Hello,

We supply cell-culture and water laboratories and need a cordless serological pipette controller: a hand-held air source that draws liquid into a graduated pipette and lets it out again. We expect to sell 10,000 a year.

It must take glass and plastic pipettes of 1 to 100 mL, with mouth ends from 4.0 to 8.0 mm, pushed in with no more than 25 N. With nothing pressed, a full pipette must not drip. Filling 25 mL may take 5 s at most. At the lightest pull, a 1 mL pipette should take at least 2 s, so that people can stop on the mark. Full speed may need 10 N of one finger, slow work no more than 5 N. The same hand, left or right, should be able to change the top speed.

A disc filter must keep liquid out of the works. Our stock filter has a body 29 mm across and 4.4 mm thick, with Luer slip ends 7.5 mm long and a hub 6.2 mm outside. Users change it without tools. Whatever an overfill can wet is steamed at 121 °C; the rest is wiped with 70 % ethanol. Staff want to see from outside whether liquid has got past the filter. The liquids are watery, the rooms 10 to 40 °C.

Many users have small hands, so the grip should be no more than 45 by 30 mm in section. The whole must fit a tray space of 175 x 160 x 40 mm and weigh under 170 g.

One charge should last an eight-hour day with the pump on a third of the time, and recharging should take no more than 6 h. Our 5 V supply has a 5.5 x 2.1 mm barrel plug, 9.5 mm long.

People are rough with these. It should survive a 70 N squeeze on a control, a 50 N sideways knock at the pipette end and a 100 N push on the plug.

Regards

# The design

**What the pipette asks of the air**

25 mL in 5 s is 300 mL a minute. A water column of 350 mm needs 3.4 kPa (1,000 x 9.81 x 0.35), and the filter and a narrow tip need more, so I size the pump at 15 kPa. At the other end, 1 mL in 2 s is 0.5 mL a second. The same air path must cover both, and must shut tight at rest.

**A pistol shape, filled from the heel up**

The head and nose lean 17° against the grip, so the pipette can hang plumb while the wrist stays straight. The triggers lie on the middle plane at the front and two speed keys on the same plane at the back, for either hand.

The grip is 40.5 mm deep and 26 mm thick, with 2 mm walls. The pump, 17 mm wide, and a 16340 cell, 16.6 mm across, stand side by side in it. An 18650 cell would run longer, but its 65 mm would reach into the valve behind the triggers. At about 46 g against 20 g it would also take the product from 145 to 171 g, over the limit. So the small cell stays.

**One pump for both directions**

Two pumps, one for each direction, would be simple to pipe. The second, with its motor, needs another 30 mm of grip, where the valve stands. One diaphragm pump, always turning the same way, gives suction at one port and pressure at the other.

The diaphragm sweeps about 110 mm² over 0.8 mm, or 0.088 mL a turn. At 9,000 rpm that is 790 mL a minute. After losses in dead volume and flaps I expect about 430 mL a minute against 15 kPa, still to be tested. The peak load on the eccentric is 15 kPa x 110 mm² x 0.4 mm = 0.66 mN m, against the motor's stall torque of 1.2 mN m.

The pump floats between two foam pads, which keep its shake out of the hand.

**Metering finer than a pump stroke**

Motor speed alone cannot meter a 1 mL pipette: each stroke would move the liquid by up to 0.09 mL. Simple solenoid valves only open and shut, so they cannot meter either. At half a watt beside the 1.0 W drawn while pumping, they would also cut the 3.5 Wh cell to 7 h (3.5 / (1.5 / 3)).

So each trigger works a three-way poppet valve directly. At rest a spring draws an O-ring into a cone, squeezed 17 %, and seals the air above the liquid. The ring leaves its seat after 0.4 mm, having moved less than 5 µL (11.3 mm² x 0.4 mm). From there a tapered needle draws out of the bore while a land chokes the vent, so the pipette's share of the air grows over the 5 mm of travel. A magnet in the trigger also reports the travel to the board, and the motor's speed follows. No O-ring slides in the bore or crosses a port, which keeps friction out of the finger's feel.

The spring has 11 active coils of 0.5 mm wire and a rate of 0.38 N/mm. Fitted 8.5 mm short of its free length, it gives 3.2 N at rest and 5.1 N at the end.

The stems are turned from 303 stainless steel. The body is moulded in acetal with 2.6 mm cored holes, then reamed to 3.0, because the 2.97 mm land needs a truer bore than two meeting cores leave.

**A nose that comes apart for steam**

A filter inside the housing would need the housing opened, and would leave wetted parts that cannot be steamed. I put it in the collar of a screwed nosepiece. An M31 x 1.25 thread has crests that let the 29 mm filter pass, and leads to a collar of 34 mm.

Below the filter, a silicone holder tapers from 9.3 to 4.3 mm over 22 mm. An 8.0 mm pipette touches 5.7 mm in, a 4.8 mm one 19.8 mm in, and a 4.0 mm one goes on into a 3.4 mm throat. Above the filter, a silicone cap seals the hub to the nose mount. Screwing the nosepiece home squeezes the whole row. Nosepiece (PP), holder and cap all come off and bear 121 °C; the filter is thrown away.

The mount is moulded in clear polycarbonate and the cap in unpigmented silicone, so liquid that gets past the filter shows as soon as it leaves the hub, 7.5 mm above the filter's body. An opaque mount would hide it for another 14.6 mm, 3.8 up to the elbow and 10.8 along to the end of the barb.

**Clear halves that hold everything**

Seeing liquid inside calls for a clear housing. Acrylic is brittle and crazes in ethanol, so I take polycarbonate. At 10,000 a year two injection moulds are justified. They ask for even walls, 2° of draft and openings that lie on the parting plane. A lip, tabs and three 3 x 20 screws close the seam. Ribs and posts in the left half seat the valve, pump, cell and jack; five pegs in the right half hold the board down.

**Rough hands**

A squeezed trigger bottoms on a bar of the valve body, not on the stem. If all 70 N falls on one end, 2.6 mm out from the barrel, the bar sees 182 N mm on a section modulus of 4.4 mm³, or 41 MPa, against a yield of about 65 MPa for acetal. The sharp corner at the barrel raises this; its peak has to be worked out, and a radius added there, before release. Buttressed posts pass the push on to the housing. The speed keys have no such stop yet: a squeeze goes through the tactile switch into the key board. They need a rib in the housing that catches the key's flange just after the click.

A 50 N knock at the nose's tip, 43 mm below the seat, tips it about the edge of a 33 mm ring. That pulls the mount with about 130 N (50 x 43 / 16.5), so the mount has a flange trapped behind the wall. The plug's push goes through the jack to a cross rib, backed by a second rib running to the cell's stop.

**Making the small parts**

Triggers, keys, pump frame and chamber plate are ABS mouldings; rod, port head and valve cover are acetal, and the nose mount is polycarbonate. Holder, cap and diaphragm are pressed in silicone. The gasket and foam pads are cut on steel-rule dies, but the flap sheet's 0.6 mm slots need a laser. The brass eccentric is turned.

I buy the motor, cell, jack, filter, switches, screws, O-rings, E-clips and magnets. A 40 °C room is close to a lithium-ion cell's charging limit, so the cell comes with a thermistor.

**Order of assembly**

Rod, diaphragm and plate are screwed together, put in the pump frame and joined to the motor's eccentric. The pump stack is then closed with four screws. The valve stems go in from the rear, followed by vent rings, springs, clips and triggers, then gasket and cover. Pump and valve are hosed together and leak-tested on the bench. Cushion, cell, jack, air set, nose mount, keys and key board go into the left half, then the main board, the right half and its screws. The nose goes on last.

**Check against the brief**

- Pipettes of 4.0 to 8.0 mm: all fit the bore; the hold on 4.0 mm ends, in a throat only 2.1 mm long, is to be tested. Push of 25 N: about 20 N expected, to be tested.
- No dripping: to be tested.
- 25 mL in 5 s: 3.5 s expected at 430 mL a minute, to be tested.
- 1 mL in no less than 2 s: about 3 s expected at 0.3 mL a second, to be tested.
- Slow work within 5 N: the spring gives 4.2 N at half travel; with friction, to be tested. Full speed within 10 N: about 8 N expected as the vent ring lands, to be tested.
- Speed set by either hand: the keys suit left and right alike; whether a small hand's thumb reaches them without letting go is to be tested.
- Filter fits and changes without tools: met, 29 mm in a 29.4 mm recess, under a nosepiece unscrewed by hand. A body wider than the recess will not go in.
- Steam: met by the choice of materials; repeated cycles to be tested.
- Ethanol: to be tested, above all at the screw bosses and the nose mount's thread, where polycarbonate stays under stress.
- Liquid visible: met, through the clear housing and mount, from 7.5 mm above the filter's body. Inside the filter's own hub it doesn't show.
- Grip: met, 40.5 x 26 mm below the triggers. Whole: met, 155 x 142 x 34 mm. Mass: met, 145 g.
- Eight-hour day: met by calculation, 950 mAh / 272 mA x 3 = 10.5 h. Pumping without a break lasts only 3.5 h, the price of the slim grip.
- Recharge in 6 h: 3.8 h at 0.25 A plus the slow tail, to be tested.
- 5 V plug: met, a 5.5 mm barrel 9.5 mm long in a 5.7 mm bore 9.5 mm deep.
- Rooms of 10 to 40 °C: to be tested, above all charging at 40 °C.
- 70 N, 50 N and 100 N: 70 N is not met at the speed keys until they have their stop; the rest is to be tested on the whole product, the 50 N above all at the nose mount's thread and flange, as polycarbonate is sensitive to notches.

One limit I accept, as the liquids are watery: the idle pump port breathes inside the housing, so the controller is not for flammable or corrosive liquids. A filter that has been wetted must also be changed before work goes on.

design.py (build123d, millimetres) builds the pieces and their assembly, and ends with product, the parts list, where each made piece names the folder of its shop programs. Its other words: bodies: what moves as one, the first standing still; joins: how the copies of a body hold; joints: a tree, each at 0 in the pose drawn; stops: copies that meet at the end of a range; loops: pins that close a linkage; followers: pushed along until they touch; springs: their two ends; order: each copy with the way it comes from, and how far; show: about six seconds of the product at work; stands: false if it is held, hung or bolted down; comes_out: pulls right out; along: threaded on before the wire is fixed; bends: pressed aside as the other moves; in_place: wound, tied or threaded where it sits; limbs: a latch, tab or flap that bends as part of its piece; yearly: how many are made in a year; spec: the ratings, loads, sizes and flows of such a product; harnesses: wires and cables with their ends, holds and runs, cut to length. Part 1 of 2:

FILE: design.py
"""Cordless serological pipette controller, lying on its left side: x forward, y up the grip, z across."""
from functools import cache
from math import cos, radians, sin, tan

from build123d import *


# Housing; z = 0 is its parting plane
MID, HALF, WALL, DRAFT = 17, 13, 2, 2
FLOOR = HALF - WALL
FRONT, BACK, REAR = 2.5, -38, -63.5
REAR_LOW, REAR_TOP, WEB_Y = 81.5, 105.5, 77.5
RAKE = 17  # head, heel, triggers and nose lean so much against the grip; they are placed by (u, v)
HEEL_V, CHIN_V, HEAD_U, BROW_V, CROWN = -1.5, 100, 97.5, 116.5, (30, 124.5)
EDGE_R, CORNER_R, BACK_R, WEB_R, THROAT_R = 2.5, 3.2, 6, 12, 7
LIP_H, LIP_INSET, PLAY = 1.5, 1, 0.1
RIB, RIB_DRAFT, SKIN = 1.5, 0.6, 1.2
SCREWS = [(-21.5, -1), (-34, 92.5), (37.5, 130)]
SCREW_D, SCREW_L, SCREW_HEAD, BOSS_D = 3, 20, 6.2, 7
PEGS, PEG_D = [(-13, 91.5), (-23.5, 87.5), (-23.5, 69), (-24, 51), (-3, 42)], 4.6
RIGHT_TABS = [(BACK, 61, 90, 10), (-39.1, 72.3, 115, 4.5), (-27, 120.8, 20, 9)]  # x, y, direction, width
LEFT_TABS, TAB_REACH = [(-44.3, 77.8, 152, 5), (-17, 124.2, 18, 8)], 3
ARM_RIB_U = 50
JACK_X, JACK_Y, JACK_D, JACK_L, JACK_FLAT, JACK_PITCH, JACK_BOSS_D = -30.8, -14, 10, 11, 4.4, 2.5, 13
JACK_NOSE_D, JACK_NOSE_L, JACK_BORE, JACK_DEPTH = 7, 1.5, 5.7, 9.5  # for a barrel plug 5.5 x 2.1 x 9.5

# Boards
BOARD_Z, BOARD_T = 7.5, 1
BOARD = [(-52.5, 85.5), (-41, 84), (-33, 78.5), (-30.5, 68), (-30.5, 47), (-13.5, 47), (-13.5, 31.5), (-0.2, 31.5),
         (-0.2, 103), (4, 110), (4, 119), (-2, 125), (-19, 119.5), (-19, 113), (-52.5, 101)]
BOARD_PINS, PIN_D, LEDGE_Y = [(-9, 95), (-7, 119)], 1.6, 47
CHIP_AT, CHIP_D = (-10.8, 74.4), 12.5
CHARGE_PLUG, CELL_PLUG, MOTOR_PLUG, KEY_PLUG, KEY_BOARD_PADS = (-8, 41.3), (-39.5, 86.8), (-6, 50.5), (-42.5, 99.5), (-0.6, 6.5)
KEY_Y, KEY_W, KEY_L, KEY_PROUD = (98.2, 88.4), 6, 19, 2.7
KEY_RIM, KEY_FLANGE, KEY_PLAY, SWITCH_H, SWITCH_W, BUTTON_H, BUTTON_D, CLICK = 1, 1, 0.1, 3, 5.1, 1, 2, 0.25
KEY_SEAT = REAR + WALL + (KEY_L / 2 + KEY_RIM) * tan(radians(DRAFT))
KEY_TRAVEL = KEY_PLAY + CLICK
KEY_BOARD_X, KEY_BOARD_Y, KEY_BOARD_L = KEY_SEAT + KEY_FLANGE + KEY_PLAY + SWITCH_H, 94.5, 20.6

# Nose; z = 0 is the chin of the head, the pipette hangs toward -z
NOSE_U, RING_D, RING_H = 87, 33, 4.4
COLLAR_D, COLLAR_H, FLUTES, NOSE_L, CONE_D, TIP_D, MOUTH_D, NOSE_WALL = 34, 10, 30, 43, 21.5, 19.5, 12, 1.8
THREAD_D, THREAD_PITCH, THREAD_L, THREAD_TOP = 31, 1.25, 4.2, -0.4  # M31 x 1.25, whose crests pass the filter
NECK_D, FLANGE_D, FLANGE_T, FIN_L, FIN_T, ELBOW_Z, MOUNT_H = 11.6, 14.6, 1.8, 10, 3.2, 7, 9
ADAPTER_D, ADAPTER_FOOT_D, ADAPTER_TOP = 8.2, 9.2, 5
FILTER_D, FILTER_T, FILTER_Z, HUB_D, SPIGOT_L = 29, 4.4, -8.7, 6.2, 7.5  # disc filter with a 25 mm membrane
FILTER_TOP = FILTER_Z + FILTER_T
LUER_TIP, LUER_MOUTH, LUER_TAPER = 3.96, 4.3, 0.06  # ISO 80369-7 Luer slip
GRIP_MOUTH, GRIP_END, GRIP_L = 9.3, 4.3, 22  # serological pipette nose, for mouth ends of 4.8 and 8.0
THROAT_D, STRETCH, NIP = 3.4, 0.4, 0.5  # the throat grips mouth ends of 4.0; silicone is so much too narrow and too long
HOLDER_Z = NOSE_WALL - NOSE_L

# Triggers and valves; x = 0 is the front of the grip, on the trigger's axis
TRIGGER_V, TRAVEL = (80, 63.5), 5
TRIGGER_U = [(FRONT + v * sin(radians(RAKE))) / cos(radians(RAKE)) for v in TRIGGER_V]
TRIGGER_W, TRIGGER_T, TRIGGER_R, TRIGGER_TIP, TRIGGER_END, TRIGGER_WALL, DISH_R, DISH = 14.6, 12, 3.5, 16.5, -6.5, 1.4, 28, 0.9
LUG_W, LUG_Z, LUG_PLAY, MAGNET_D, MAGNET_T = 5.4, 7.1, 0.4, 3, 1.5
CEILING, SHOULDER, SHANK_D, SHANK_L, SHANK_GRIP = 14, 5, 2.4, 4, 0.08
SPRING_X, CUP_D, CUP_L, CLIP_D, CLIP_BORE, CLIP_T = 3.5, 5.8, 1, 6, 2.3, 0.6  # the spring's two seats: a cup, and an E-clip DIN 6799
BARREL_D, BORE_D, CORED_D, CHAMBER_D, FUNNEL_D, CONE = 8, 3, 2.6, 5.2, 4.6, 25  # a reamed bore between two moulded cones
MOUTH, PORT_X, SEAT_X, STOP_X = -10, -17.3, -21.65, TRIGGER_END - TRAVEL
LAND_D, POPPET_D, VENT_X, NEEDLE, STEM_END = 2.97, 3.8, -11.45, (-17, -18.6), -24
GROOVE_D, GROOVE_W, RING_X, CORD, O_RING_D = 2.1, 1.1, (-5.8, -22.5), 1, 2
SHANK = [(SHANK_D + over, SHOULDER + SHANK_L - z) for over, z in ((-0.5, 0), (SHANK_GRIP, 1.2), (SHANK_GRIP, 1.5), (-0.2, 1.7),
                                                                  (SHANK_GRIP, 2.8), (SHANK_GRIP, 3.1), (-0.2, 3.3), (-0.2, SHANK_L))]  # two barbs
SPRING_D, SPRING_WIRE, SPRING_COILS, SPRING_FREE = 5.6, 0.5, 11, 22  # 3.2 to 5.1 N
VALVE_U, VALVE_V, VALVE_T, VALVE_L, VALVE_H = -6, sum(TRIGGER_V) / 2, 3.6, 34.6, BOARD_Z - 0.2  # the gasket face
VALVE_PITCH = TRIGGER_V[0] - TRIGGER_V[1]
GATE_ROOM_W, GATE_ROOM_DEPTH = 2.4, 0.7  # a groove in the lower post, for what is left of the valve body's gate
COVER_L, COVER_W, COVER_R, COVER_T, COVER_SCREW_Z = 27.5, 14, 4, 2.8, 4.9
BEAD_W, BEAD_H, SPACER_D, VALVE_BOSS_L, COVER_RIB_H = 0.7, 0.5, 4, 6.5, 1.7
GASKET_T, GASKET_GAP, GASKET_HOLE, GASKET_NOTCH = 1.5, 1.15, 4.8, 4.4
COVER_Z = GASKET_GAP + BEAD_H
PORT_DIP, PORT_L, PORT_D, OUTLET_U = 33, 9.6, 1.6, 2  # so steep that the drill's chuck clears the lower barrel
BARB_D, CREST_D, BARB_L, BARB_BORE, HOSE_D = 3, 3.3, 5, 1.4, 3.5  # for hose of 2.5 bore

# Pump: 0.087 ml a turn, 430 ml a minute against 15 kPa at 9000 rpm and 0.36 mN m; z = 0 is the frame's diaphragm face
PUMP_AT, PUMP_W, PUMP_L, PUMP_H, ROOF_T = (-8.7, 13, -1.9), 17, 21, 11.4, 1.1
EAVE, TAB_W, TAB_L, PAD_AT, PAD_D, PAD_T = 2, 8.5, 5.5, (-4, 2), 12.5, 2
CUSHION_W, CUSHION_L, CUSHION_T, CUSHION_NOTCH, FLOAT = 16, 12.8, 2.5, 8.8, 0.3  # the pump floats between two foam pads
PUMP_SCREWS = [(x, y) for x in (-6.4, 6.4) for y in (-8.3, 8.3)]
OVAL, PISTON, PISTON_T = (16, 12), (11, 7), 0.9  # chamber and clamped middle
SHAFT_Z, THROW, CAM_D, CAM_L, KNURL, ROD_T, ROD_BOSS = 6.3, 0.4, 2.96, 3.4, 0.05, 3.2, 3.4
EYE_D, GREASE_W, GREASE_DEPTH = 3, 0.5, 0.15
MOTOR_Y, MOTOR_D, MOTOR_FLATS, MOTOR_L, BUSH_D, SHAFT_D, TAG_PITCH, TAG_DROP, TAG_L = 3.2, 10, 8, 15, 4, 1, 5, 3.3, 1.2
DIAPHRAGM_T, RIM_T, FLAP_T, SQUEEZE, CHAMBER_H, PLATE_T, HEAD_T = 0.5, 1, 0.5, 0.12, 1.5, 3.2, 2.8
FLAP_X, FLAP_Y, FLAP_W, FLAP_L, FLAP_SLOT, FLAP_LIFT = 2.5, 2, 2.6, 3, 0.6, 0.7  # the flaps ring at twice the stroke rate or more
EXIT_Y, WINDOW_L, FLAP_BEAD = 4.2, 4.8, 0.4  # the way out lies beyond the flap's tip
SHEET_W, SHEET_L, PIPE_Z, PIPE_D = 11.6, 8, -2.2, 3.4
DIAPHRAGM_GAP, RIM_GAP = DIAPHRAGM_T - SQUEEZE, RIM_T - 2 * SQUEEZE
HEAD_Z, FLAP_ROOT, WINDOW_W = -RIM_GAP - PLATE_T - FLAP_T, FLAP_Y + FLAP_W / 2 - FLAP_L, FLAP_W + 2 * FLAP_SLOT
SHEET_Y = FLAP_ROOT + WINDOW_L / 2
HEAD_PORTS = [(FLAP_X, FLAP_Y), (-FLAP_X, EXIT_Y)]  # inlet seat, and the way out from the outlet flap

# Cell, 16340 with its protection board
CELL_X, CELL_Y, CELL_Z, CELL_D, CELL_L, SLEEVE_D, SLEEVE_BORE, SLEEVE_L = -26.6, 6, -1.6, 16.6, 38, 19.6, 16, 24

BASE = Pos(0, 0, MID)
HEAD = Rot(0, 0, RAKE)
NOSE = HEAD * Pos(NOSE_U, CHIN_V) * Rot(-90, 0, 0)
TRIGGERS = [HEAD * Pos(u, v) for u, v in zip(TRIGGER_U, TRIGGER_V)]
PUMP = Pos(PUMP_AT)
PORT_HEAD = PUMP * Pos(0, 0, HEAD_Z)
ALONG_X, ALONG_Y = Rot(0, 90, 0), Rot(-90, 0, 0)
TO_REAR = Plane((0, 0, 0), x_dir=(0, 1, 0), z_dir=(-1, 0, 0)).location
COVER = HEAD * Pos(VALVE_U, VALVE_V) * TO_REAR
PORTS = [Pos(u + PORT_X, v) * Rot(90 + PORT_DIP, 0, 0) for u, v in zip(TRIGGER_U, TRIGGER_V)]
OUTLET = Pos(OUTLET_U, TRIGGER_V[0]) * ALONG_Y
ELBOW = Pos(0, 0, ELBOW_Z) * Rot(0, -90, 0)
PIPES = [Pos(x, PUMP_L / 2, PIPE_Z) * ALONG_Y for x, _ in HEAD_PORTS]  # suction, pressure
ELBOW_L = NECK_D / 2 + BARB_L
UP = (Align.CENTER, Align.CENTER, Align.MIN)


def uv(u, v):
    return tuple((HEAD * Pos(u, v)).position)[:2]


def turned(*points):
    """A solid of revolution about z, from (diameter, z)."""
    with BuildPart() as body:
        with BuildSketch(Plane.XZ):
            Polygon(*[(d / 2, z) for d, z in points], align=None)
        revolve(axis=Axis.Z)
    return body.part


def tube(d, bore, length):
    return turned((bore, 0), (d, 0), (d, length), (bore, length))


def block(place, length, width, z0, z1, taper=RIB_DRAFT):
    """A rib or wall that narrows from z0 to z1."""
    with BuildPart() as body:
        with BuildSketch(Plane(place).offset(z0)):
            Rectangle(length, width)
        extrude(amount=abs(z1 - z0), dir=(0, 0, z1 - z0), taper=taper)
    return body.part


def post(d, z0, z1):
    """A boss or core pin of diameter d at z1, with draft toward z0."""
    return turned((0, z0), (d + 2 * abs(z1 - z0) * tan(radians(RIB_DRAFT)), z0), (d, z1), (0, z1))


def barb(end):
    """A hose barb along z, from 0 to end."""
    return turned((0, 0), (BARB_D, 0), (BARB_D, end - 2), (CREST_D, end - 1.8), (BARB_D, end - 0.5), (BARB_D - 0.4, end), (0, end))


def barb_bore(end):
    return post(BARB_BORE - 0.3, end, 0)


# ---------------------------------------------------------------- housing
@cache
def outline(inset):
    """The side view, inset from the outer face."""
    with BuildSketch() as side:
        with BuildLine():
            Polyline((REAR, REAR_TOP), (REAR, REAR_LOW), (BACK, WEB_Y), (BACK, (HEEL_V + BACK * sin(radians(RAKE))) / cos(radians(RAKE))),
                     *[(FRONT, (v + FRONT * sin(radians(RAKE))) / cos(radians(RAKE))) for v in (HEEL_V, CHIN_V)], uv(HEAD_U, CHIN_V), uv(HEAD_U, BROW_V))
            ThreePointArc(uv(HEAD_U, BROW_V), uv(*CROWN), (REAR, REAR_TOP))
        make_face()
        web, throat = (side.vertices().sort_by_distance(at)[0] for at in ((BACK, WEB_Y), (FRONT, CHIN_V)))
        fillet([v for v in side.vertices() if v not in (web, throat)], CORNER_R)
        fillet(side.vertices().sort_by_distance(web)[0], WEB_R)
        fillet(side.vertices().sort_by_distance(throat)[0], THROAT_R)
        if inset:
            offset(amount=-inset)
    return side.sketch


@cache
def form(inset):
    """One half of the body, above the parting plane: small edge radii, and a larger one down the back of the grip."""
    crest = WEB_Y + 1.3 + inset  # here the larger radius runs out
    with BuildPart() as palm:
        with BuildSketch() as side:
            Polygon((BACK + inset, -30), (80, -30), (80, 160), (-80, 160), (-80, crest), (BACK + inset, crest), align=None)
            fillet(side.vertices().sort_by_distance((BACK, WEB_Y))[0], WEB_R + inset)
        extrude(amount=HALF - inset)
        draft(palm.faces().filter_by(lambda f: abs(f.normal_at().Z) < 0.5), Plane.XY, DRAFT)
        fillet([e for e in palm.edges().group_by(Axis.Z)[-1] if -75 < e.center().X < 0 and e.center().Y < crest + 1], BACK_R - inset)
    with BuildPart() as body:
        extrude(outline(inset), HALF - inset, dir=(0, 0, 1))
        draft(body.faces().filter_by(lambda f: abs(f.normal_at().Z) < 0.5), Plane.XY, DRAFT)
        fillet(body.edges().group_by(Axis.Z)[-1], EDGE_R - inset)
        add(palm.part, mode=Mode.INTERSECT)
    return body.part


@cache
def envelope():
    """The outside of the right half, with the ring that the nosepiece seats on and the boss of the jack."""
    with BuildPart() as ring:
        add(tube(RING_D, 0, 2 * RING_H).moved(NOSE * Pos(0, 0, -1)))
        add(block(HEAD * Pos(NOSE_U, CHIN_V + (RING_H - PLAY) / 2), 2 * RING_D, RING_H + PLAY, 0, RING_D / 2 + 1), mode=Mode.INTERSECT)
    with BuildPart() as boss:
        add(turned((0, -1.7), (JACK_BOSS_D - 1.4, -1.4), (JACK_BOSS_D, -0.7), (JACK_BOSS_D, 7), (0, 7)).moved(Pos(JACK_X, JACK_Y) * ALONG_Y))
        split(bisect_by=Plane.XY)
    with BuildPart() as body:
        add([form(0), ring.part, boss.part])
    return body.part


@cache
def openings():
    """Windows for triggers, keys, jack and nose mount; all lie on the parting plane."""
    with BuildPart() as cut:
        for place in TRIGGERS:
            with BuildSketch(Plane(place * Pos(-6, 0) * Plane.YZ.location)):
                RectangleRounded(TRIGGER_W + 0.3, TRIGGER_T + 0.3, TRIGGER_R + 0.15)
            extrude(amount=10)
        add([block(Pos(REAR + 1, y), 4, KEY_W + 0.45, 0, side * (KEY_L / 2 + 0.15)) for y in KEY_Y for side in (1, -1)])
        add(turned((0, -3), (JACK_NOSE_D + 0.6, -3), (JACK_NOSE_D + 2 * PLAY, -2 * PLAY), (JACK_D + 2 * PLAY, -PLAY), (JACK_D + 2 * PLAY, JACK_L), (0, JACK_L)).moved(Pos(JACK_X, JACK_Y) * ALONG_Y))
        with Locations(NOSE):
            Cylinder(NECK_D / 2 + PLAY, 6)
            Box(FIN_L + PLAY, FIN_T + PLAY, 6, align=(Align.MAX, Align.CENTER, Align.CENTER))
    return cut.part


@cache
def shell():
    """What both halves share, as on the right one: wall, screw bosses, the ribs in the arm and the key board's rails."""
    with BuildPart() as inside:
        with Locations(*SCREWS):
            add(post(BOSS_D, FLOOR + 1, 0))
        add(block(Pos(SCREWS[0]) * HEAD * Pos(0, -BOSS_D / 2 - 0.5), 2 * RIB, 3, FLOOR + 1, LIP_H + 0.2))
        add(block(HEAD * Pos(ARM_RIB_U, CHIN_V + 11), RIB, 26, FLOOR + 1, HOSE_D))
        add(block(HEAD * Pos(NOSE_U, CHIN_V + MOUNT_H + 5.5), RIB, 10, FLOOR + 1, LIP_H + 0.2))  # over the nose mount
        for y, length in ((REAR_LOW + 1.6, 5), (KEY_BOARD_Y + KEY_BOARD_L / 2 + 1.5, 6)):
            add(block(Pos(KEY_BOARD_X + BOARD_T / 2, y), BOARD_T + 2 * RIB + 0.5, length, FLOOR + 1, LIP_H + 0.2))
        add(block(Pos(KEY_BOARD_X + BOARD_T / 2, KEY_BOARD_Y), BOARD_T + 0.3, KEY_BOARD_L + 0.6, 0, FLOOR), mode=Mode.SUBTRACT)
        add(form(WALL / 2), mode=Mode.INTERSECT)
    with BuildPart() as half:
        add(envelope())
        add(form(WALL), mode=Mode.SUBTRACT)
        add(inside.part)
    return half.part


def band(outer, inner, z0, z1):
    """A strip that follows the wall, between two insets."""
    with BuildPart() as strip:
        with BuildSketch(Plane.XY.offset(z0)):
            add(outline(outer))
            add(outline(inner), mode=Mode.SUBTRACT)
        extrude(amount=z1 - z0)
    return strip.part


def tab_blocks(tabs, root, tip):
    """Tabs that reach over the seam, behind the other half's wall."""
    return [block(Pos(x, y) * Rot(0, 0, angle), width, 2 * (WALL + 1.6), root, tip) for x, y, angle, width in tabs]


def countersink():
    return turned((0, HALF), (SCREW_HEAD + 0.2, HALF), (SCREW_HEAD + 0.2, HALF - 0.3), (SCREW_D + 0.3, HALF - 1.85), (0, HALF - 1.85))


@cache
def make_right_housing():
    with BuildPart() as tabs:
        add(tab_blocks(RIGHT_TABS, FLOOR + 1, -TAB_REACH))
        add(form(LIP_INSET + PLAY) + extrude(outline(LIP_INSET + PLAY), TAB_REACH, dir=(0, 0, -1), mode=Mode.PRIVATE), mode=Mode.INTERSECT)
    with BuildPart() as half:
        add([shell(), tabs.part])
        add(band(LIP_INSET, WALL + 0.2, -4, LIP_H + PLAY), mode=Mode.SUBTRACT)
        with Locations(*PEGS):  # hold the board down
            add(post(PEG_D, FLOOR + 1, BOARD_Z + BOARD_T))
            add(post(PEG_D - 2 * SKIN, BOARD_Z, FLOOR), mode=Mode.SUBTRACT)
        add(block(Pos(CELL_X - 1.5, CELL_Y + SLEEVE_L - 6), 4, RIB, FLOOR + 1, CELL_Z + SLEEVE_D / 2 - 0.4))  # presses on the cell's sleeve
        with Locations(*SCREWS):
            add([countersink(), post(SCREW_D + 0.3, -1, HALF - 1.85)], mode=Mode.SUBTRACT)
        add(openings(), mode=Mode.SUBTRACT)
    return half.part


@cache
def make_left_housing():
    px, py, pz = PUMP_AT
    root = -FLOOR - 1
    with BuildPart() as tabs:
        add(tab_blocks(LEFT_TABS, root, TAB_REACH))
        add(mirror(form(WALL / 2), Plane.XY, mode=Mode.PRIVATE) + extrude(outline(WALL + 0.2), TAB_REACH, dir=(0, 0, 1), mode=Mode.PRIVATE), mode=Mode.INTERSECT)
    with BuildPart() as seats:
        with Locations(*BOARD_PINS):
            add([post(3.2, root, BOARD_Z), post(PIN_D, BOARD_Z, BOARD_Z + BOARD_T + 0.5)])
        add([block(Pos(FRONT - WALL - 1.6, LEDGE_Y), 2.4, RIB + 0.7, root, BOARD_Z), block(Pos(FRONT - WALL - 0.5, LEDGE_Y), 2, RIB, root, 0)])
        valve = HEAD * Pos(VALVE_U + VALVE_T / 2, VALVE_V)
        for side in (1, -1):  # the valve's two posts carry the board; a buttress behind each takes the triggers' push
            add(block(valve * Pos(0, side * (VALVE_L / 2 - 0.2)), VALVE_T + 2 * RIB + 0.8, 4.4, root, BOARD_Z))
            add(block(valve * Pos(-VALVE_T / 2 - 3.5, side * (VALVE_L / 2 - 1)), 6, RIB + 0.3, root, VALVE_H / 2))
        add(block(valve, VALVE_T + 0.4, VALVE_L + 0.4, BOARD_Z, root), mode=Mode.SUBTRACT)
        add(block(valve * Pos(0, -VALVE_L / 2), GATE_ROOM_W, 2 * GATE_ROOM_DEPTH, BOARD_Z, -1), mode=Mode.SUBTRACT)
        add([block(valve * Pos(0, side * (VALVE_L / 2 - 5)), VALVE_T, RIB, root, -VALVE_H) for side in (1, -1)])
        add([block(Pos(px + x, py + (PUMP_L + RIB) / 2 + FLOAT), width, RIB, root, 0) for x, width in ((-6.3, 2.6), (7.3, 4.4))])
        add(block(Pos(px, py - PUMP_L / 2 - 2.5 - FLOAT), RIB, 5, root, 0))
        add([block(Pos(px - (PUMP_W + RIB) / 2 - FLOAT, py + y), RIB, 4, root, pz + HEAD_Z - 1) for y in (-7, 9)])
        add([block(Pos(CELL_X, y), 8, RIB + 0.2, root, CELL_Z - 2) for y in (CELL_Y - RIB / 2 - 0.3, CELL_Y + CELL_L + RIB / 2 + 0.3)])
        add(block(Pos(JACK_X, JACK_Y + JACK_L - 1), RIB, 5, root, -JACK_FLAT))
        add(block(Pos(JACK_X, JACK_Y + JACK_L + RIB / 2), 7, RIB, root, -1.5))
        add(block(Pos(JACK_X + 1.2, (JACK_Y + JACK_L + CELL_Y) / 2), RIB, CELL_Y - JACK_Y - JACK_L - RIB, root, CELL_Z - 2.5))  # takes the plug's push
    with BuildPart() as half:
        add(mirror(shell(), Plane.XY, mode=Mode.PRIVATE))
        add(band(LIP_INSET + PLAY, WALL, 0, LIP_H))
        add(openings(), mode=Mode.SUBTRACT)
        add([seats.part, tabs.part])
        with Locations(*SCREWS):
            add(post(0.85 * SCREW_D - 0.1, 1, -FLOOR + 0.5), mode=Mode.SUBTRACT)
    return half.part


def make_key():
    """z points out of the rear face; z = 0 bears on the inside of the wall."""
    top = KEY_SEAT - REAR + KEY_PROUD
    with BuildPart() as key:
        with BuildSketch():
            RectangleRounded(KEY_W, KEY_L, 0.8)
        extrude(amount=top, taper=1)
        fillet(key.edges().group_by(Axis.Z)[-1], 0.4)
        with BuildSketch():
            RectangleRounded(KEY_W + 2 * KEY_RIM, KEY_L + 2 * KEY_RIM, KEY_RIM)
        extrude(amount=-KEY_FLANGE)
        with BuildSketch(Plane.XY.offset(-KEY_FLANGE)):
            with GridLocations(0, KEY_L / 2 - 0.2, 1, 2):
                Rectangle(KEY_W - 2.6, KEY_L / 2 - 2)
        extrude(amount=top + KEY_FLANGE - 1.4, taper=1, mode=Mode.SUBTRACT)
        with BuildSketch(Plane.XY.offset(top)):  # arrow
            Polygon((-1.8, -3), (1.8, 0), (-1.8, 3), align=None)
        extrude(amount=-0.25, mode=Mode.SUBTRACT)
    return key.part


# ---------------------------------------------------------------- nose
def cone_bore(z):
    """The inside diameter of the nosepiece's cone."""
    return TIP_D - 2 * NOSE_WALL + (CONE_D - TIP_D) * (z + NOSE_L) / (NOSE_L - COLLAR_H)


def make_nosepiece():
    """Screwed home, its rim seats on the housing's ring and draws the mount's flange down on the wall."""
    floor, runout = FILTER_Z - PLAY, -THREAD_L - 0.3
    with BuildPart() as nose:
        add(turned((THREAD_D + 0.4, -PLAY), (COLLAR_D, -PLAY), (COLLAR_D - 0.3, -COLLAR_H), (CONE_D, -COLLAR_H - 0.8), (TIP_D, -NOSE_L), (MOUTH_D + 1, -NOSE_L), (MOUTH_D, HOLDER_Z),
                   (cone_bore(HOLDER_Z), HOLDER_Z), (cone_bore(floor), floor), (FILTER_D + 0.4, floor), (FILTER_D + 0.5, runout), (THREAD_D, runout), (THREAD_D, THREAD_TOP)))
        fillet([e for e in nose.edges().filter_by(GeomType.CIRCLE) if e.arc_center.Z < floor - 1 and e.radius > TIP_D / 2 - PLAY], 1.2)
        with PolarLocations(COLLAR_D / 2 + 0.6, FLUTES):
            add(turned((0, -1.5), (1.2, -1.5), (1.9, -2.4), (2.6, -COLLAR_H), (0, -COLLAR_H)), mode=Mode.SUBTRACT)
    return nose.part


def make_nose_mount():
    """Trapped between the halves by its flange, which lies on the drafted wall; the fin takes the nosepiece's torque"""
    skirt, roof, mouth, rise = THREAD_D - 5.4, -2.2, 1 - THREAD_L, FLANGE_D * tan(radians(DRAFT))
    with BuildPart() as flange:
        with BuildSketch(Plane.YZ):
            Polygon((0, WALL), (FLANGE_D, WALL + rise), (FLANGE_D, WALL + FLANGE_T - rise), (0, WALL + FLANGE_T), (-FLANGE_D, WALL + FLANGE_T - rise), (-FLANGE_D, WALL + rise), align=None)
        extrude(amount=FLANGE_D, both=True)
        Cylinder(FLANGE_D / 2, MOUNT_H, align=UP, mode=Mode.INTERSECT)
    with BuildPart() as mount:
        add(turned((0, mouth), (NECK_D + 0.4, mouth), (NECK_D + 0.6, roof), (skirt - 0.2, roof), (skirt, -THREAD_L), (THREAD_D - 1.2, -THREAD_L), (THREAD_D, 0.4 - THREAD_L),
                   (THREAD_D, THREAD_TOP), (NECK_D, THREAD_TOP + PLAY), (NECK_D, ADAPTER_TOP + 1), (5, ADAPTER_TOP + 1.6), (5, MOUNT_H - 0.2), (0, MOUNT_H)))
        add(flange.part)
        add(turned((0, FILTER_TOP), (ADAPTER_FOOT_D + 0.4, FILTER_TOP), (ADAPTER_D + 0.4, ADAPTER_TOP), (0, ADAPTER_TOP)), mode=Mode.SUBTRACT)
        with Locations((-NECK_D / 2 + 0.5, 0, -1)):
            Box(FIN_L - NECK_D / 2 + 0.5, FIN_T, WALL + FLANGE_T, align=(Align.MAX, Align.CENTER, Align.MIN))
        add(barb(ELBOW_L).moved(ELBOW))
        add(post(2, ADAPTER_TOP - 1, ELBOW_Z + 0.8), mode=Mode.SUBTRACT)
        add(barb_bore(ELBOW_L).moved(ELBOW), mode=Mode.SUBTRACT)
    return mount.part


def make_filter_adapter():
    """A cap on the filter's hub. It is loose in the mount and seals with its top alone, so it comes out with the filter"""
    rim, top = FILTER_TOP + SPIGOT_L, ADAPTER_TOP + NIP
    return turned((HUB_D + 0.2, FILTER_TOP), (ADAPTER_FOOT_D, FILTER_TOP), (ADAPTER_D, top), (2.4, top), (2.4, rim), (HUB_D - STRETCH, rim), (HUB_D - STRETCH, FILTER_TOP + 0.8))


def make_pipette_holder():
    """A ribbed sleeve: the pipette wedges in its taper, the filter's spigot in its top. Only the top rib is tight in the nosepiece"""
    ribs = {0: 0.2, 7: 0.2, 14: 0.2, 21: 0.2, 28: -0.2}  # height: play
    skin = [(cone_bore(HOLDER_Z + z) - gap, HOLDER_Z + z) for rib, play in ribs.items() for z, gap in ((rib, play), (rib + 2, play), (rib + 2.8, 3), (rib + 6.2, 3))][:-1]
    root, tip = LUER_TIP + LUER_TAPER * SPIGOT_L, FILTER_Z - SPIGOT_L - PLAY
    return turned(*skin, (cone_bore(FILTER_Z) - 3.4, FILTER_Z + NIP), (root + 0.4, FILTER_Z + NIP), (root - STRETCH, FILTER_Z - 0.8), (THROAT_D, tip),
                  (THROAT_D, HOLDER_Z + GRIP_L + 0.8), (GRIP_END, HOLDER_Z + GRIP_L), (GRIP_MOUTH, HOLDER_Z))


def make_filter():
    """Hub up, spigot down, where it stops the thinnest pipettes."""
    rim, tip = FILTER_TOP + SPIGOT_L, FILTER_Z - SPIGOT_L
    return turned((2.2, tip), (LUER_TIP, tip), (LUER_TIP + LUER_TAPER * SPIGOT_L, FILTER_Z), (FILTER_D, FILTER_Z), (FILTER_D, FILTER_TOP), (HUB_D, FILTER_TOP), (HUB_D, rim),
                  (LUER_MOUTH, rim), (LUER_MOUTH - LUER_TAPER * SPIGOT_L, FILTER_TOP), (2.2, FILTER_TOP))


# ---------------------------------------------------------------- triggers and valve
def make_trigger():
    """Two lugs stand just behind the housing wall, so that the spring's force goes to the valve's seat; the one under the board carries the magnet."""
    wall, lean = -(WALL + LUG_Z * tan(radians(DRAFT))) / cos(radians(RAKE)) - LUG_PLAY, LUG_W / 2 * tan(radians(RAKE))
    with BuildPart() as cap:
        with BuildSketch(Plane.YZ.offset(TRIGGER_END)):
            RectangleRounded(TRIGGER_W, TRIGGER_T, TRIGGER_R)
        extrude(amount=TRIGGER_TIP - TRIGGER_END + 1, taper=0.8)
        with Locations((TRIGGER_TIP - DISH + DISH_R, 0)):
            Cylinder(DISH_R, 2 * TRIGGER_T, mode=Mode.SUBTRACT)
        fillet([e for e in cap.edges() if e.bounding_box().min.X > CEILING], 0.6)
        with BuildSketch():
            Polygon((TRIGGER_END, LUG_W / 2), (TRIGGER_END, -LUG_W / 2), (wall - lean, PLAY - LUG_W / 2), (wall + lean, LUG_W / 2 - PLAY), align=None)
        extrude(amount=LUG_Z, both=True)
        with BuildSketch(Plane.YZ.offset(TRIGGER_END)):
            RectangleRounded(TRIGGER_W - 2 * TRIGGER_WALL, TRIGGER_T - 2 * TRIGGER_WALL, TRIGGER_R - TRIGGER_WALL)
        extrude(amount=CEILING - TRIGGER_END, taper=0.8, mode=Mode.SUBTRACT)
        add(post(SHANK_D + 2 * SKIN, CEILING, SHOULDER).moved(ALONG_X))
        add([block(Rot(0, 0, turn), size - 2, 1.3, CEILING, 0).moved(ALONG_X) for turn, size in ((0, TRIGGER_T), (90, TRIGGER_W))])  # ribs that centre the spring
        add(turned((0, 0), (CLIP_D + 1.4, 0), (CLIP_D + 0.3, 1.5), (CLIP_D + 0.2, SHOULDER), (0, SHOULDER)).moved(ALONG_X), mode=Mode.SUBTRACT)
        add(turned((0, SHOULDER), (SHANK_D, SHOULDER), (SHANK_D, SHOULDER + SHANK_L), (SHANK_D - 0.2, CEILING), (0, CEILING)).moved(ALONG_X), mode=Mode.SUBTRACT)
        add(magnet_slot(), mode=Mode.SUBTRACT)
    return cap.part


def magnet_slot():
    with BuildPart() as slot:
        with BuildSketch(Plane.XY.offset(LUG_Z)):
            with Locations((TRIGGER_END, 0)):
                SlotCenterToCenter(MAGNET_D, MAGNET_D + PLAY)
        extrude(amount=-MAGNET_T)
    return slot.part


def make_valve_stem():
    """A poppet, put in from the rear. The spring draws its seat ring into the rear cone, which it leaves after 0.4 of travel.
    The front land enters the bore after 0.25 and chokes the vent as the needle's land draws out, so the pipette's share of the air
    grows with the travel, from 0.3 ml a second to all of it; the vent ring lands at the end. No ring slides or enters the bore"""
    head = RING_X[1] - GROOVE_W / 2
    with BuildPart() as stem:
        add(turned((0, SHOULDER + SHANK_L), *SHANK, (LAND_D, SHOULDER), (LAND_D, VENT_X), (GROOVE_D, VENT_X - 0.5), (GROOVE_D, NEEDLE[0]), (LAND_D, NEEDLE[1]),
                   (LAND_D, head), (POPPET_D, head), (POPPET_D, STEM_END), (0, STEM_END)))
        with Locations(*[(0, 0, x - GROOVE_W / 2) for x in RING_X]):
            add(tube(POPPET_D + 1, GROOVE_D, GROOVE_W), mode=Mode.SUBTRACT)
        with Locations((0, 0, SPRING_X - 0.05)):
            add(tube(POPPET_D, CLIP_BORE, CLIP_T + 0.05), mode=Mode.SUBTRACT)
    return stem.part


def make_spring():
    return tube(SPRING_D, SPRING_D - 2 * SPRING_WIRE, SPRING_X - MOUTH)


def valve_bore(u, d):
    """From the vent at the mouth, past the pump's port and the seat, to the chamber that leads to the nose."""
    cone = lambda wide, narrow: (wide - narrow) / 2 / tan(radians(CONE))
    return turned((0, u + MOUTH + CUP_L), (CUP_D + PLAY, u + MOUTH + CUP_L), (CUP_D, u + MOUTH), (FUNNEL_D, u + MOUTH), (d, u + MOUTH - cone(FUNNEL_D, d)),
                  (d, u + SEAT_X + cone(BORE_D, d)), (CHAMBER_D, u + SEAT_X - cone(CHAMBER_D, BORE_D)), (CHAMBER_D + 0.2, VALVE_U), (0, VALVE_U))


def make_valve_body(drilled=True):
    """Two three-way valves: the upper one joins suction to the nose, the lower one pressure"""
    with BuildPart() as body:
        add([block(Pos(VALVE_U, VALVE_V), 2 * VALVE_T, VALVE_L, 0, side * VALVE_H) for side in (1, -1)])
        split(bisect_by=Plane.YZ.offset(VALVE_U))
        add([block(Pos(VALVE_U + VALVE_BOSS_L / 2 + 0.5, VALVE_V), VALVE_BOSS_L - 1, 4.2, 0, side * VALVE_H) for side in (1, -1)])  # boss for the cover's screws
        add([block(Pos(VALVE_U + 6, VALVE_V), 8, VALVE_PITCH, 0, side * 0.8) for side in (1, -1)])  # web between the barrels
        for u, v in zip(TRIGGER_U, TRIGGER_V):
            with Locations(Pos(VALVE_U, v) * ALONG_X):
                Cylinder(BARREL_D / 2, u + MOUTH + CUP_L - VALVE_U, align=UP)
            with Locations((u + STOP_X, v)):  # the trigger bottoms on this bar
                Box(3.2, TRIGGER_W, 2.6, align=(Align.MAX, Align.CENTER, Align.CENTER))
            with Locations((u + PORT_X, v)):  # root of the slanted barb
                Box(CREST_D + 0.4, BARREL_D / 2, BARREL_D / 2 * tan(radians(PORT_DIP)), align=(Align.CENTER, Align.MAX, Align.MAX))
        add([barb(PORT_L).moved(place) for place in (*PORTS, OUTLET)])
        add([valve_bore(u, BORE_D if drilled else CORED_D).moved(Pos(0, v) * ALONG_X) for u, v in zip(TRIGGER_U, TRIGGER_V)], mode=Mode.SUBTRACT)
        add(barb_bore(PORT_L).moved(OUTLET), mode=Mode.SUBTRACT)
        if drilled:
            with Locations(*PORTS):
                Cylinder(PORT_D / 2, PORT_L, align=UP, mode=Mode.SUBTRACT)
        with Locations(*[Pos(VALVE_U, VALVE_V, side * COVER_SCREW_Z) * ALONG_X for side in (1, -1)]):
            Cylinder(0.8, VALVE_BOSS_L, align=UP, mode=Mode.SUBTRACT)
    return body.part


def make_valve_gasket():
    """The cover's spacers stand in its two notches"""
    with BuildPart() as gasket:
        with BuildSketch():
            RectangleRounded(COVER_L, COVER_W, COVER_R)
            with GridLocations(0, COVER_W, 1, 2):
                SlotCenterToCenter(COVER_W - 2 * COVER_SCREW_Z, GASKET_NOTCH, rotation=90, mode=Mode.SUBTRACT)
            with GridLocations(VALVE_PITCH, 0, 2, 1):
                Circle(GASKET_HOLE / 2, mode=Mode.SUBTRACT)
        extrude(amount=GASKET_T)
    return gasket.part


def make_valve_cover():
    """Its channel joins the two chambers; a bead round both squeezes the gasket by 23% when the spacers land, and two ribs keep its ends down"""
    with BuildPart() as cover:
        with BuildSketch():
            RectangleRounded(COVER_L, COVER_W, COVER_R)
        extrude(amount=COVER_T, taper=1)
        add([block(Pos(0, side * 2), COVER_L - 5, RIB, COVER_T, COVER_T + COVER_RIB_H) for side in (1, -1)])
        with BuildSketch():
            SlotCenterToCenter(VALVE_PITCH + 1, 2)
        extrude(amount=COVER_T / 2, taper=3, mode=Mode.SUBTRACT)
        with BuildSketch():
            for grow, mode in ((BEAD_W, Mode.ADD), (0, Mode.SUBTRACT)):
                Rectangle(VALVE_PITCH, 2.4 + 2 * grow, mode=mode)
                with GridLocations(VALVE_PITCH, 0, 2, 1):
                    Circle(CHAMBER_D / 2 + 0.5 + grow, mode=mode)
        extrude(amount=-BEAD_H)
        with GridLocations(0, 2 * COVER_SCREW_Z, 1, 2):
            add(post(SPACER_D, 0, -COVER_Z))
            Hole(1.1)
    return cover.part


# ---------------------------------------------------------------- pump
def oval(size, z):
    with BuildSketch(Plane.XY.offset(z)) as shape:
        SlotOverall(*size, rotation=90)
    return shape.sketch


def pump_outline():
    with BuildSketch() as plate:
        RectangleRounded(PUMP_W, PUMP_L, 1)
        with Locations(*PUMP_SCREWS):
            Circle(0.9, mode=Mode.SUBTRACT)
    return plate.sketch


def flap_pocket(x, z, depth):
    """Room for a flap to lift, and for the air to pass its tip."""
    with BuildPart() as pocket:
        with BuildSketch(Plane.XY.offset(z)):
            with Locations((x, SHEET_Y)):
                RectangleRounded(WINDOW_W, WINDOW_L, 0.5)
        extrude(amount=depth)
    return pocket.part


def make_pump_frame():
    """Crankcase and motor pocket under a plain roof."""
    eaves = PUMP_H - ROOF_T
    with BuildPart() as frame:
        with BuildSketch(Plane.XY.offset(eaves)):
            RectangleRounded(PUMP_W, PUMP_L, 1)
        extrude(amount=-eaves, taper=RIB_DRAFT)
        with BuildSketch(Plane.XY.offset(eaves)) as roof:
            left, right, end = -PUMP_W / 2 - EAVE, PUMP_W / 2, PUMP_L / 2
            Polygon((left, -end + 3), (-right, -end + 3), (-right, -end), (right, -end), (right, end), (left + TAB_W, end), (left + TAB_W, end + TAB_L), (left, end + TAB_L), align=None)
            fillet(roof.vertices(), 0.5)
        extrude(amount=ROOF_T)
        add(crankcase(), mode=Mode.SUBTRACT)
        add(motor_pocket(), mode=Mode.SUBTRACT)
        with Locations(*PUMP_SCREWS):
            add(turned((0, 0), (1.35, 0), (1.15, eaves - 1), (0, eaves - 1)), mode=Mode.SUBTRACT)
    return frame.part


def crankcase():
    with BuildPart() as room:
        extrude(oval(OVAL, 0), PUMP_H - ROOF_T, taper=RIB_DRAFT)
        add(block(Pos(0, MOTOR_Y - SKIN / 2), PUMP_W, SKIN + 0.15, PUMP_H, THROW + PISTON_T + 0.6), mode=Mode.SUBTRACT)  # the wall that the motor seats on
    return room.part


def motor_section(play=0):
    with BuildSketch() as can:
        Circle(MOTOR_D / 2 + play)
        with Locations((0, play)):
            Rectangle(2 * MOTOR_D, MOTOR_FLATS + 2 * play, mode=Mode.INTERSECT)
    return can.sketch


def motor_pocket(length=PUMP_L / 2 - MOTOR_Y):
    """The motor is glued in; the groove under it vents the crankcase"""
    with BuildPart() as room:
        with BuildSketch():
            add(motor_section(PLAY))
            with Locations((0, MOTOR_FLATS / 2 + PLAY)):
                Rectangle(3, 1.8)
        extrude(amount=length)
        Cylinder(BUSH_D / 2 + PLAY, 4)
    return room.part.moved(Pos(0, MOTOR_Y, SHAFT_Z) * ALONG_Y)


def dish(z):
    with BuildPart() as cone:
        loft([oval(OVAL, z), oval((PISTON[0] + 0.4, PISTON[1] + 0.4), z - THROW)])
    return cone.part


def make_diaphragm():
    """Of 40 Shore A, moulded dished, as it lies at the end of the pressure stroke; z = 0 is the top of its rim"""
    with BuildPart() as sheet:
        extrude(pump_outline() & oval((PUMP_L, PUMP_W), 0), -RIM_T)
        extrude(oval(OVAL, -DIAPHRAGM_T), -RIM_T, mode=Mode.SUBTRACT)
        add(dish(-DIAPHRAGM_T))
        add(dish(0), mode=Mode.SUBTRACT)
        Cylinder(ROD_BOSS / 2, 4, mode=Mode.SUBTRACT)
    return sheet.part


def make_rod(reamed=True):
    """z = 0 is the face on the diaphragm; its eye is reamed"""
    eye = EYE_D + 2 * SKIN
    with BuildPart() as rod:
        with BuildSketch(Plane.XZ):
            Polygon((-eye / 2 - 0.1, 0), (eye / 2 + 0.1, 0), (eye / 2, SHAFT_Z), (-eye / 2, SHAFT_Z), align=None)
            with Locations((0, SHAFT_Z)):
                Circle(eye / 2)
        extrude(amount=ROD_T, both=True)
        add(block(Pos(), 2 * eye, ROD_T + 0.2, 0, SHAFT_Z + eye), mode=Mode.INTERSECT)
        extrude(oval(PISTON, 0), PISTON_T)
        if reamed:
            with Locations(Pos(0, 0, SHAFT_Z) * ALONG_Y):
                Cylinder(EYE_D / 2, 2 * ROD_T, mode=Mode.SUBTRACT)
        add(post(ROD_BOSS, 0, -DIAPHRAGM_GAP))  # sets the diaphragm's squeeze
        Cylinder(0.65, 7.9, mode=Mode.SUBTRACT)
    return rod.part


def make_diaphragm_plate():
    with BuildPart() as plate:
        extrude(oval(PISTON, 0), PISTON_T + PLAY)
        add(turned((0, 0), (3.2, 0), (1.8, 0.7), (1.8, 2), (0, 2)), mode=Mode.SUBTRACT)
    return plate.part


def make_eccentric():
    """Pressed on the knurl of the motor's shaft; its chamfer leads into the rod's eye, and its groove holds grease"""
    with BuildPart() as cam:
        Cylinder(CAM_D / 2, CAM_L, align=UP)
        chamfer(cam.edges().sort_by(Axis.Z)[-1], 0.15)
        with Locations((0, 0, (CAM_L - GREASE_W) / 2)):
            add(tube(EYE_D + 1, CAM_D - 2 * GREASE_DEPTH, GREASE_W), mode=Mode.SUBTRACT)
        with Locations((0, THROW)):
            Hole(SHAFT_D / 2)
    return cam.part


def sheet_recess():
    """It is as deep as the flap sheet; only a narrow bead round each window squeezes the rubber."""
    with BuildPart() as recess:
        with BuildSketch():
            with Locations((0, SHEET_Y)):
                RectangleRounded(SHEET_W + 0.4, SHEET_L + 0.4, 1.2)
        extrude(amount=FLAP_T)
        with BuildSketch(Plane.XY.offset(FLAP_T)):
            with Locations((0, SHEET_Y)):
                RectangleRounded(2 * FLAP_X + WINDOW_W + 4 * FLAP_BEAD, WINDOW_L + 4 * FLAP_BEAD, 0.5 + FLAP_BEAD)
                with GridLocations(2 * FLAP_X, 0, 2, 1):
                    RectangleRounded(WINDOW_W + 2 * FLAP_BEAD, WINDOW_L + 2 * FLAP_BEAD, 0.5, mode=Mode.SUBTRACT)
        extrude(amount=-SQUEEZE, mode=Mode.SUBTRACT)
    return recess.part + flap_pocket(FLAP_X, FLAP_T, FLAP_LIFT)


def make_chamber_plate():
    """z = 0 is the face on the port head; four pads set the diaphragm's squeeze"""
    top = FLAP_T + PLATE_T
    with BuildPart() as plate:
        with BuildSketch():
            RectangleRounded(PUMP_W, PUMP_L, 1)
        extrude(amount=top, taper=RIB_DRAFT)
        with BuildSketch(Plane.XY.offset(top)):
            with Locations(*PUMP_SCREWS):
                Circle(2)
            SlotOverall(PUMP_L + 0.6, PUMP_W + 0.6, rotation=90, mode=Mode.SUBTRACT)
        extrude(amount=RIM_GAP)
        with Locations(*PUMP_SCREWS):
            Hole(0.9)
        extrude(oval(OVAL, top), -CHAMBER_H, taper=35, mode=Mode.SUBTRACT)
        add(sheet_recess(), mode=Mode.SUBTRACT)
        with Locations(*[(-x, y) for x, y in HEAD_PORTS]):  # outlet seat, and the way in from the inlet flap
            Hole(BARB_BORE / 2)
    return plate.part


def make_flap_sheet():
    """The inlet flap lifts into the chamber plate, the outlet flap into the port head"""
    with BuildPart() as sheet:
        with BuildSketch():
            with Locations((0, SHEET_Y)):
                RectangleRounded(SHEET_W, SHEET_L, 1)
            with Locations(*[(x, FLAP_ROOT) for x in (FLAP_X, -FLAP_X)]):
                Rectangle(WINDOW_W, WINDOW_L, align=(Align.CENTER, Align.MIN), mode=Mode.SUBTRACT)
                Rectangle(FLAP_W, FLAP_L, align=(Align.CENTER, Align.MIN))
        extrude(amount=FLAP_T)
    return sheet.part


def port():
    """From a flap down to its pipe."""
    return post(BARB_BORE + PLAY, 0, PIPE_Z - BARB_BORE / 2 - PLAY / 2)


def make_port_head():
    """z = 0 is the face on the flap sheet"""
    with BuildPart() as head:
        extrude(pump_outline(), -HEAD_T)
        for x, y in HEAD_PORTS:
            with Locations(Pos(x, y, PIPE_Z) * ALONG_Y):
                add(turned((0, -2), (PIPE_D - 0.3, -1.9), (PIPE_D, -1.7), (PIPE_D, PUMP_L / 2 - y), (0, PUMP_L / 2 - y)))
                add(barb(PUMP_L / 2 - y + BARB_L))
                add(barb_bore(PUMP_L / 2 - y + BARB_L), mode=Mode.SUBTRACT)
        add(flap_pocket(-FLAP_X, 0, -FLAP_LIFT), mode=Mode.SUBTRACT)
        with Locations(*HEAD_PORTS):
            add(port(), mode=Mode.SUBTRACT)
    return head.part


def make_pump_pad():
    return tube(PAD_D, 0, PAD_T)


def make_pump_cushion():
    """Under the port head, notched for its pipes"""
    with BuildPart() as cushion:
        with BuildSketch():
            Rectangle(CUSHION_W, CUSHION_L)
            Rectangle(CUSHION_NOTCH, CUSHION_L, align=(Align.CENTER, Align.MIN), mode=Mode.SUBTRACT)
        extrude(amount=CUSHION_T)
    return cushion.part


def make_cell_sleeve():
    return tube(SLEEVE_D, SLEEVE_BORE, SLEEVE_L)


# ---------------------------------------------------------------- boards
def make_main_board():
    with BuildPart() as board:
        with BuildSketch() as plan:
            Polygon(*BOARD, align=None)
            fillet(plan.vertices(), 1.5)
            with Locations(SCREWS[1]):
                Circle(BOSS_D / 2 + 0.4, mode=Mode.SUBTRACT)
            with Locations(*BOARD_PINS):
                Circle(PIN_D / 2 + PLAY, mode=Mode.SUBTRACT)
        extrude(amount=BOARD_T, dir=(0, 0, 1))
    return board.part


def make_key_board():
    with BuildPart() as board:
        Box(KEY_BOARD_L, 2 * FLOOR - 0.4, BOARD_T, align=UP)
    return board.part


# ---------------------------------------------------------------- bought
def make_housing_screw():
    with BuildPart() as screw:
        add(turned((0, 0), (SCREW_HEAD, 0), (SCREW_HEAD, -0.3), (SCREW_D, -1.9), (SCREW_D, 1 - SCREW_L), (SCREW_D - 1, -SCREW_L), (0, -SCREW_L)))
        add(block(Pos(), 2.3, 2.3, 0, -1.6, 8), mode=Mode.SUBTRACT)
    return screw.part


def make_pan_screw(d, length):
    with BuildPart() as screw:
        add(turned((0, 0.83 * d), (1.3 * d, 0.83 * d), (1.9 * d, 0.45 * d), (1.9 * d, 0), (d, 0), (d, 0.8 * d - length), (0.2 * d, -length), (0, -length)))
        with Locations((0, 0, 0.83 * d)):
            Box(d, 0.25 * d, d, mode=Mode.SUBTRACT)
            Box(0.25 * d, d, d, mode=Mode.SUBTRACT)
    return screw.part


def make_diaphragm_screw():
    return turned((0, 0), (3.2, 0), (1.6, -0.8), (1.6, -4.4), (0.8, -5), (0, -5))


def make_o_ring():
    with BuildPart() as ring:
        Torus((O_RING_D + CORD) / 2, CORD / 2)
    return ring.part


def make_e_clip():
    with BuildPart() as clip:
        add(tube(CLIP_D, CLIP_BORE, CLIP_T))
        Box(CLIP_D, 2, CLIP_D, align=(Align.MIN, Align.CENTER, Align.CENTER), mode=Mode.SUBTRACT)
    return clip.part


def make_magnet():
    return tube(MAGNET_D, 0, MAGNET_T)


def make_motor():
    """The can lies along +z from its front face."""
    with BuildPart() as motor:
        extrude(motor_section(), MOTOR_L)
        Cylinder(BUSH_D / 2, 1.2)
        Cylinder(SHAFT_D / 2 + 0.02, 10, mode=Mode.SUBTRACT)
        with Locations(*[(side * TAG_PITCH / 2, TAG_DROP, MOTOR_L) for side in (1, -1)]):
            Box(1.2, 0.3, TAG_L, align=UP)
    return motor.part


def make_motor_shaft():
    with BuildPart() as shaft:
        Cylinder(SHAFT_D / 2, 10)
        with BuildSketch(Plane.XY.offset(-MOTOR_Y)):
            with PolarLocations(SHAFT_D / 2 - KNURL, 12):
                RegularPolygon(2 * KNURL, 4)
        extrude(amount=CAM_L / 2 - 0.3, both=True)
    return shaft.part


def make_cell():
    return turned((0, 0), (CELL_D - 1, 0), (CELL_D, 0.5), (CELL_D, CELL_L - 0.5), (CELL_D - 1, CELL_L), (0, CELL_L))

def make_jack():
    """z = 0 is its shoulder; its nose ends flush with the housing's boss."""
    floor = JACK_DEPTH - JACK_NOSE_L
    with BuildPart() as jack:
        add(turned((JACK_BORE, -JACK_NOSE_L), (JACK_NOSE_D, -JACK_NOSE_L), (JACK_NOSE_D, 0), (JACK_D, 0), (JACK_D, JACK_L), (0, JACK_L), (0, -0.5), (2, 0), (2, floor), (JACK_BORE, floor)))
        with Locations((0, JACK_FLAT + 1, JACK_L)):
            Box(JACK_D, 2, 8, mode=Mode.SUBTRACT)
        with Locations(*[(n * JACK_PITCH, -1.5, JACK_L) for n in (-1, 0, 1)]):
            Box(0.4, 2, 3.5, align=UP)
    return jack.part


def make_switch():
    with BuildPart() as switch:
        Box(SWITCH_W, SWITCH_W, SWITCH_H - BUTTON_H, align=UP)
        with Locations((0, 0, SWITCH_H - BUTTON_H)):
            Hole(BUTTON_D / 2 + 0.05, 1 + CLICK)
    return switch.part


def make_switch_button():
    return turned((0, SWITCH_H - BUTTON_H - 1), (BUTTON_D, SWITCH_H - BUTTON_H - 1), (BUTTON_D, SWITCH_H), (0, SWITCH_H))


def make_controller():
    with BuildPart() as blob:
        Cylinder(CHIP_D / 2, 1.1, align=UP)
        fillet(blob.edges().sort_by(Axis.Z)[-1], 1)
    return blob.part


if __name__ == "__main__":
    pump = BASE * PUMP
    motor = pump * Pos(0, MOTOR_Y, SHAFT_Z) * ALONG_Y
    plate = pump * Pos(0, 0, -THROW - DIAPHRAGM_GAP - PISTON_T - PLAY)
    cell = BASE * Pos(CELL_X, CELL_Y, CELL_Z) * ALONG_Y
    switches = [BASE * Pos(KEY_BOARD_X, y) * TO_REAR for y in KEY_Y]
    assembly = Compound(children=[
        BASE * make_left_housing(),  # Left housing-1
        BASE * make_right_housing(),  # Right housing-1
        *[BASE * Pos(x, y, HALF) * Rot(0, 0, 15) * make_housing_screw() for x, y in SCREWS],  # Housing screw
        BASE * NOSE * make_nose_mount(),  # Nose mount-1
        BASE * NOSE * make_filter_adapter(),  # Filter adapter-1
        BASE * NOSE * make_filter(),  # Filter-1
        BASE * NOSE * make_pipette_holder(),  # Pipette holder-1
        BASE * NOSE * make_nosepiece(),  # Nosepiece-1
        *[BASE * t * make_trigger() for t in TRIGGERS],  # Trigger
        *[BASE * t * Pos(TRIGGER_END + MAGNET_D / 2, 0, LUG_Z - MAGNET_T) * make_magnet() for t in TRIGGERS],  # Magnet
        *[BASE * t * ALONG_X * make_valve_stem() for t in TRIGGERS],  # Valve stem
        *[BASE * t * Pos(x, 0) * ALONG_X * make_o_ring() for t in TRIGGERS for x in RING_X],  # O-ring
        *[BASE * t * Pos(MOUTH, 0) * ALONG_X * make_spring() for t in TRIGGERS],  # Trigger spring
        *[BASE * t * Pos(SPRING_X, 0) * ALONG_X * make_e_clip() for t in TRIGGERS],  # E-clip
        BASE * HEAD * make_valve_body(),  # Valve body-1
        BASE * COVER * make_valve_gasket(),  # Valve gasket-1
        BASE * COVER * Pos(0, 0, COVER_Z) * make_valve_cover(),  # Valve cover-1
        *[BASE * COVER * Pos(0, side * COVER_SCREW_Z, COVER_Z + COVER_T) * make_pan_screw(2, 10) for side in (1, -1)],  # Valve screw
        pump * make_pump_frame(),  # Pump frame-1
        motor * make_motor(),  # Motor-1
        motor * make_motor_shaft(),  # Motor shaft-1
        pump * Pos(0, CAM_L / 2, SHAFT_Z - THROW) * Rot(90, 0, 0) * make_eccentric(),  # Eccentric-1
        pump * Pos(0, 0, -THROW) * make_rod(),  # Rod-1
        pump * Pos(0, 0, SQUEEZE / 2) * make_diaphragm(),  # Diaphragm-1
        plate * make_diaphragm_plate(),  # Diaphragm plate-1
        plate * Rot(180, 0, 0) * make_diaphragm_screw(),  # Diaphragm screw-1
        BASE * PORT_HEAD * make_chamber_plate(),  # Chamber plate-1
        BASE * PORT_HEAD * make_flap_sheet(),  # Flap sheet-1
        BASE * PORT_HEAD * make_port_head(),  # Port head-1
        *[pump * Pos(x, y, HEAD_Z - HEAD_T) * Rot(180, 0, 0) * make_pan_screw(1.6, 12) for x, y in PUMP_SCREWS],  # Pump screw
        pump * Pos(*PAD_AT, PUMP_H) * make_pump_pad(),  # Pump pad-1
        BASE * Pos(*PUMP_AT[:2], -FLOOR) * make_pump_cushion(),  # Pump cushion-1
        cell * make_cell(),  # Cell-1
        cell * make_cell_sleeve(),  # Cell sleeve-1
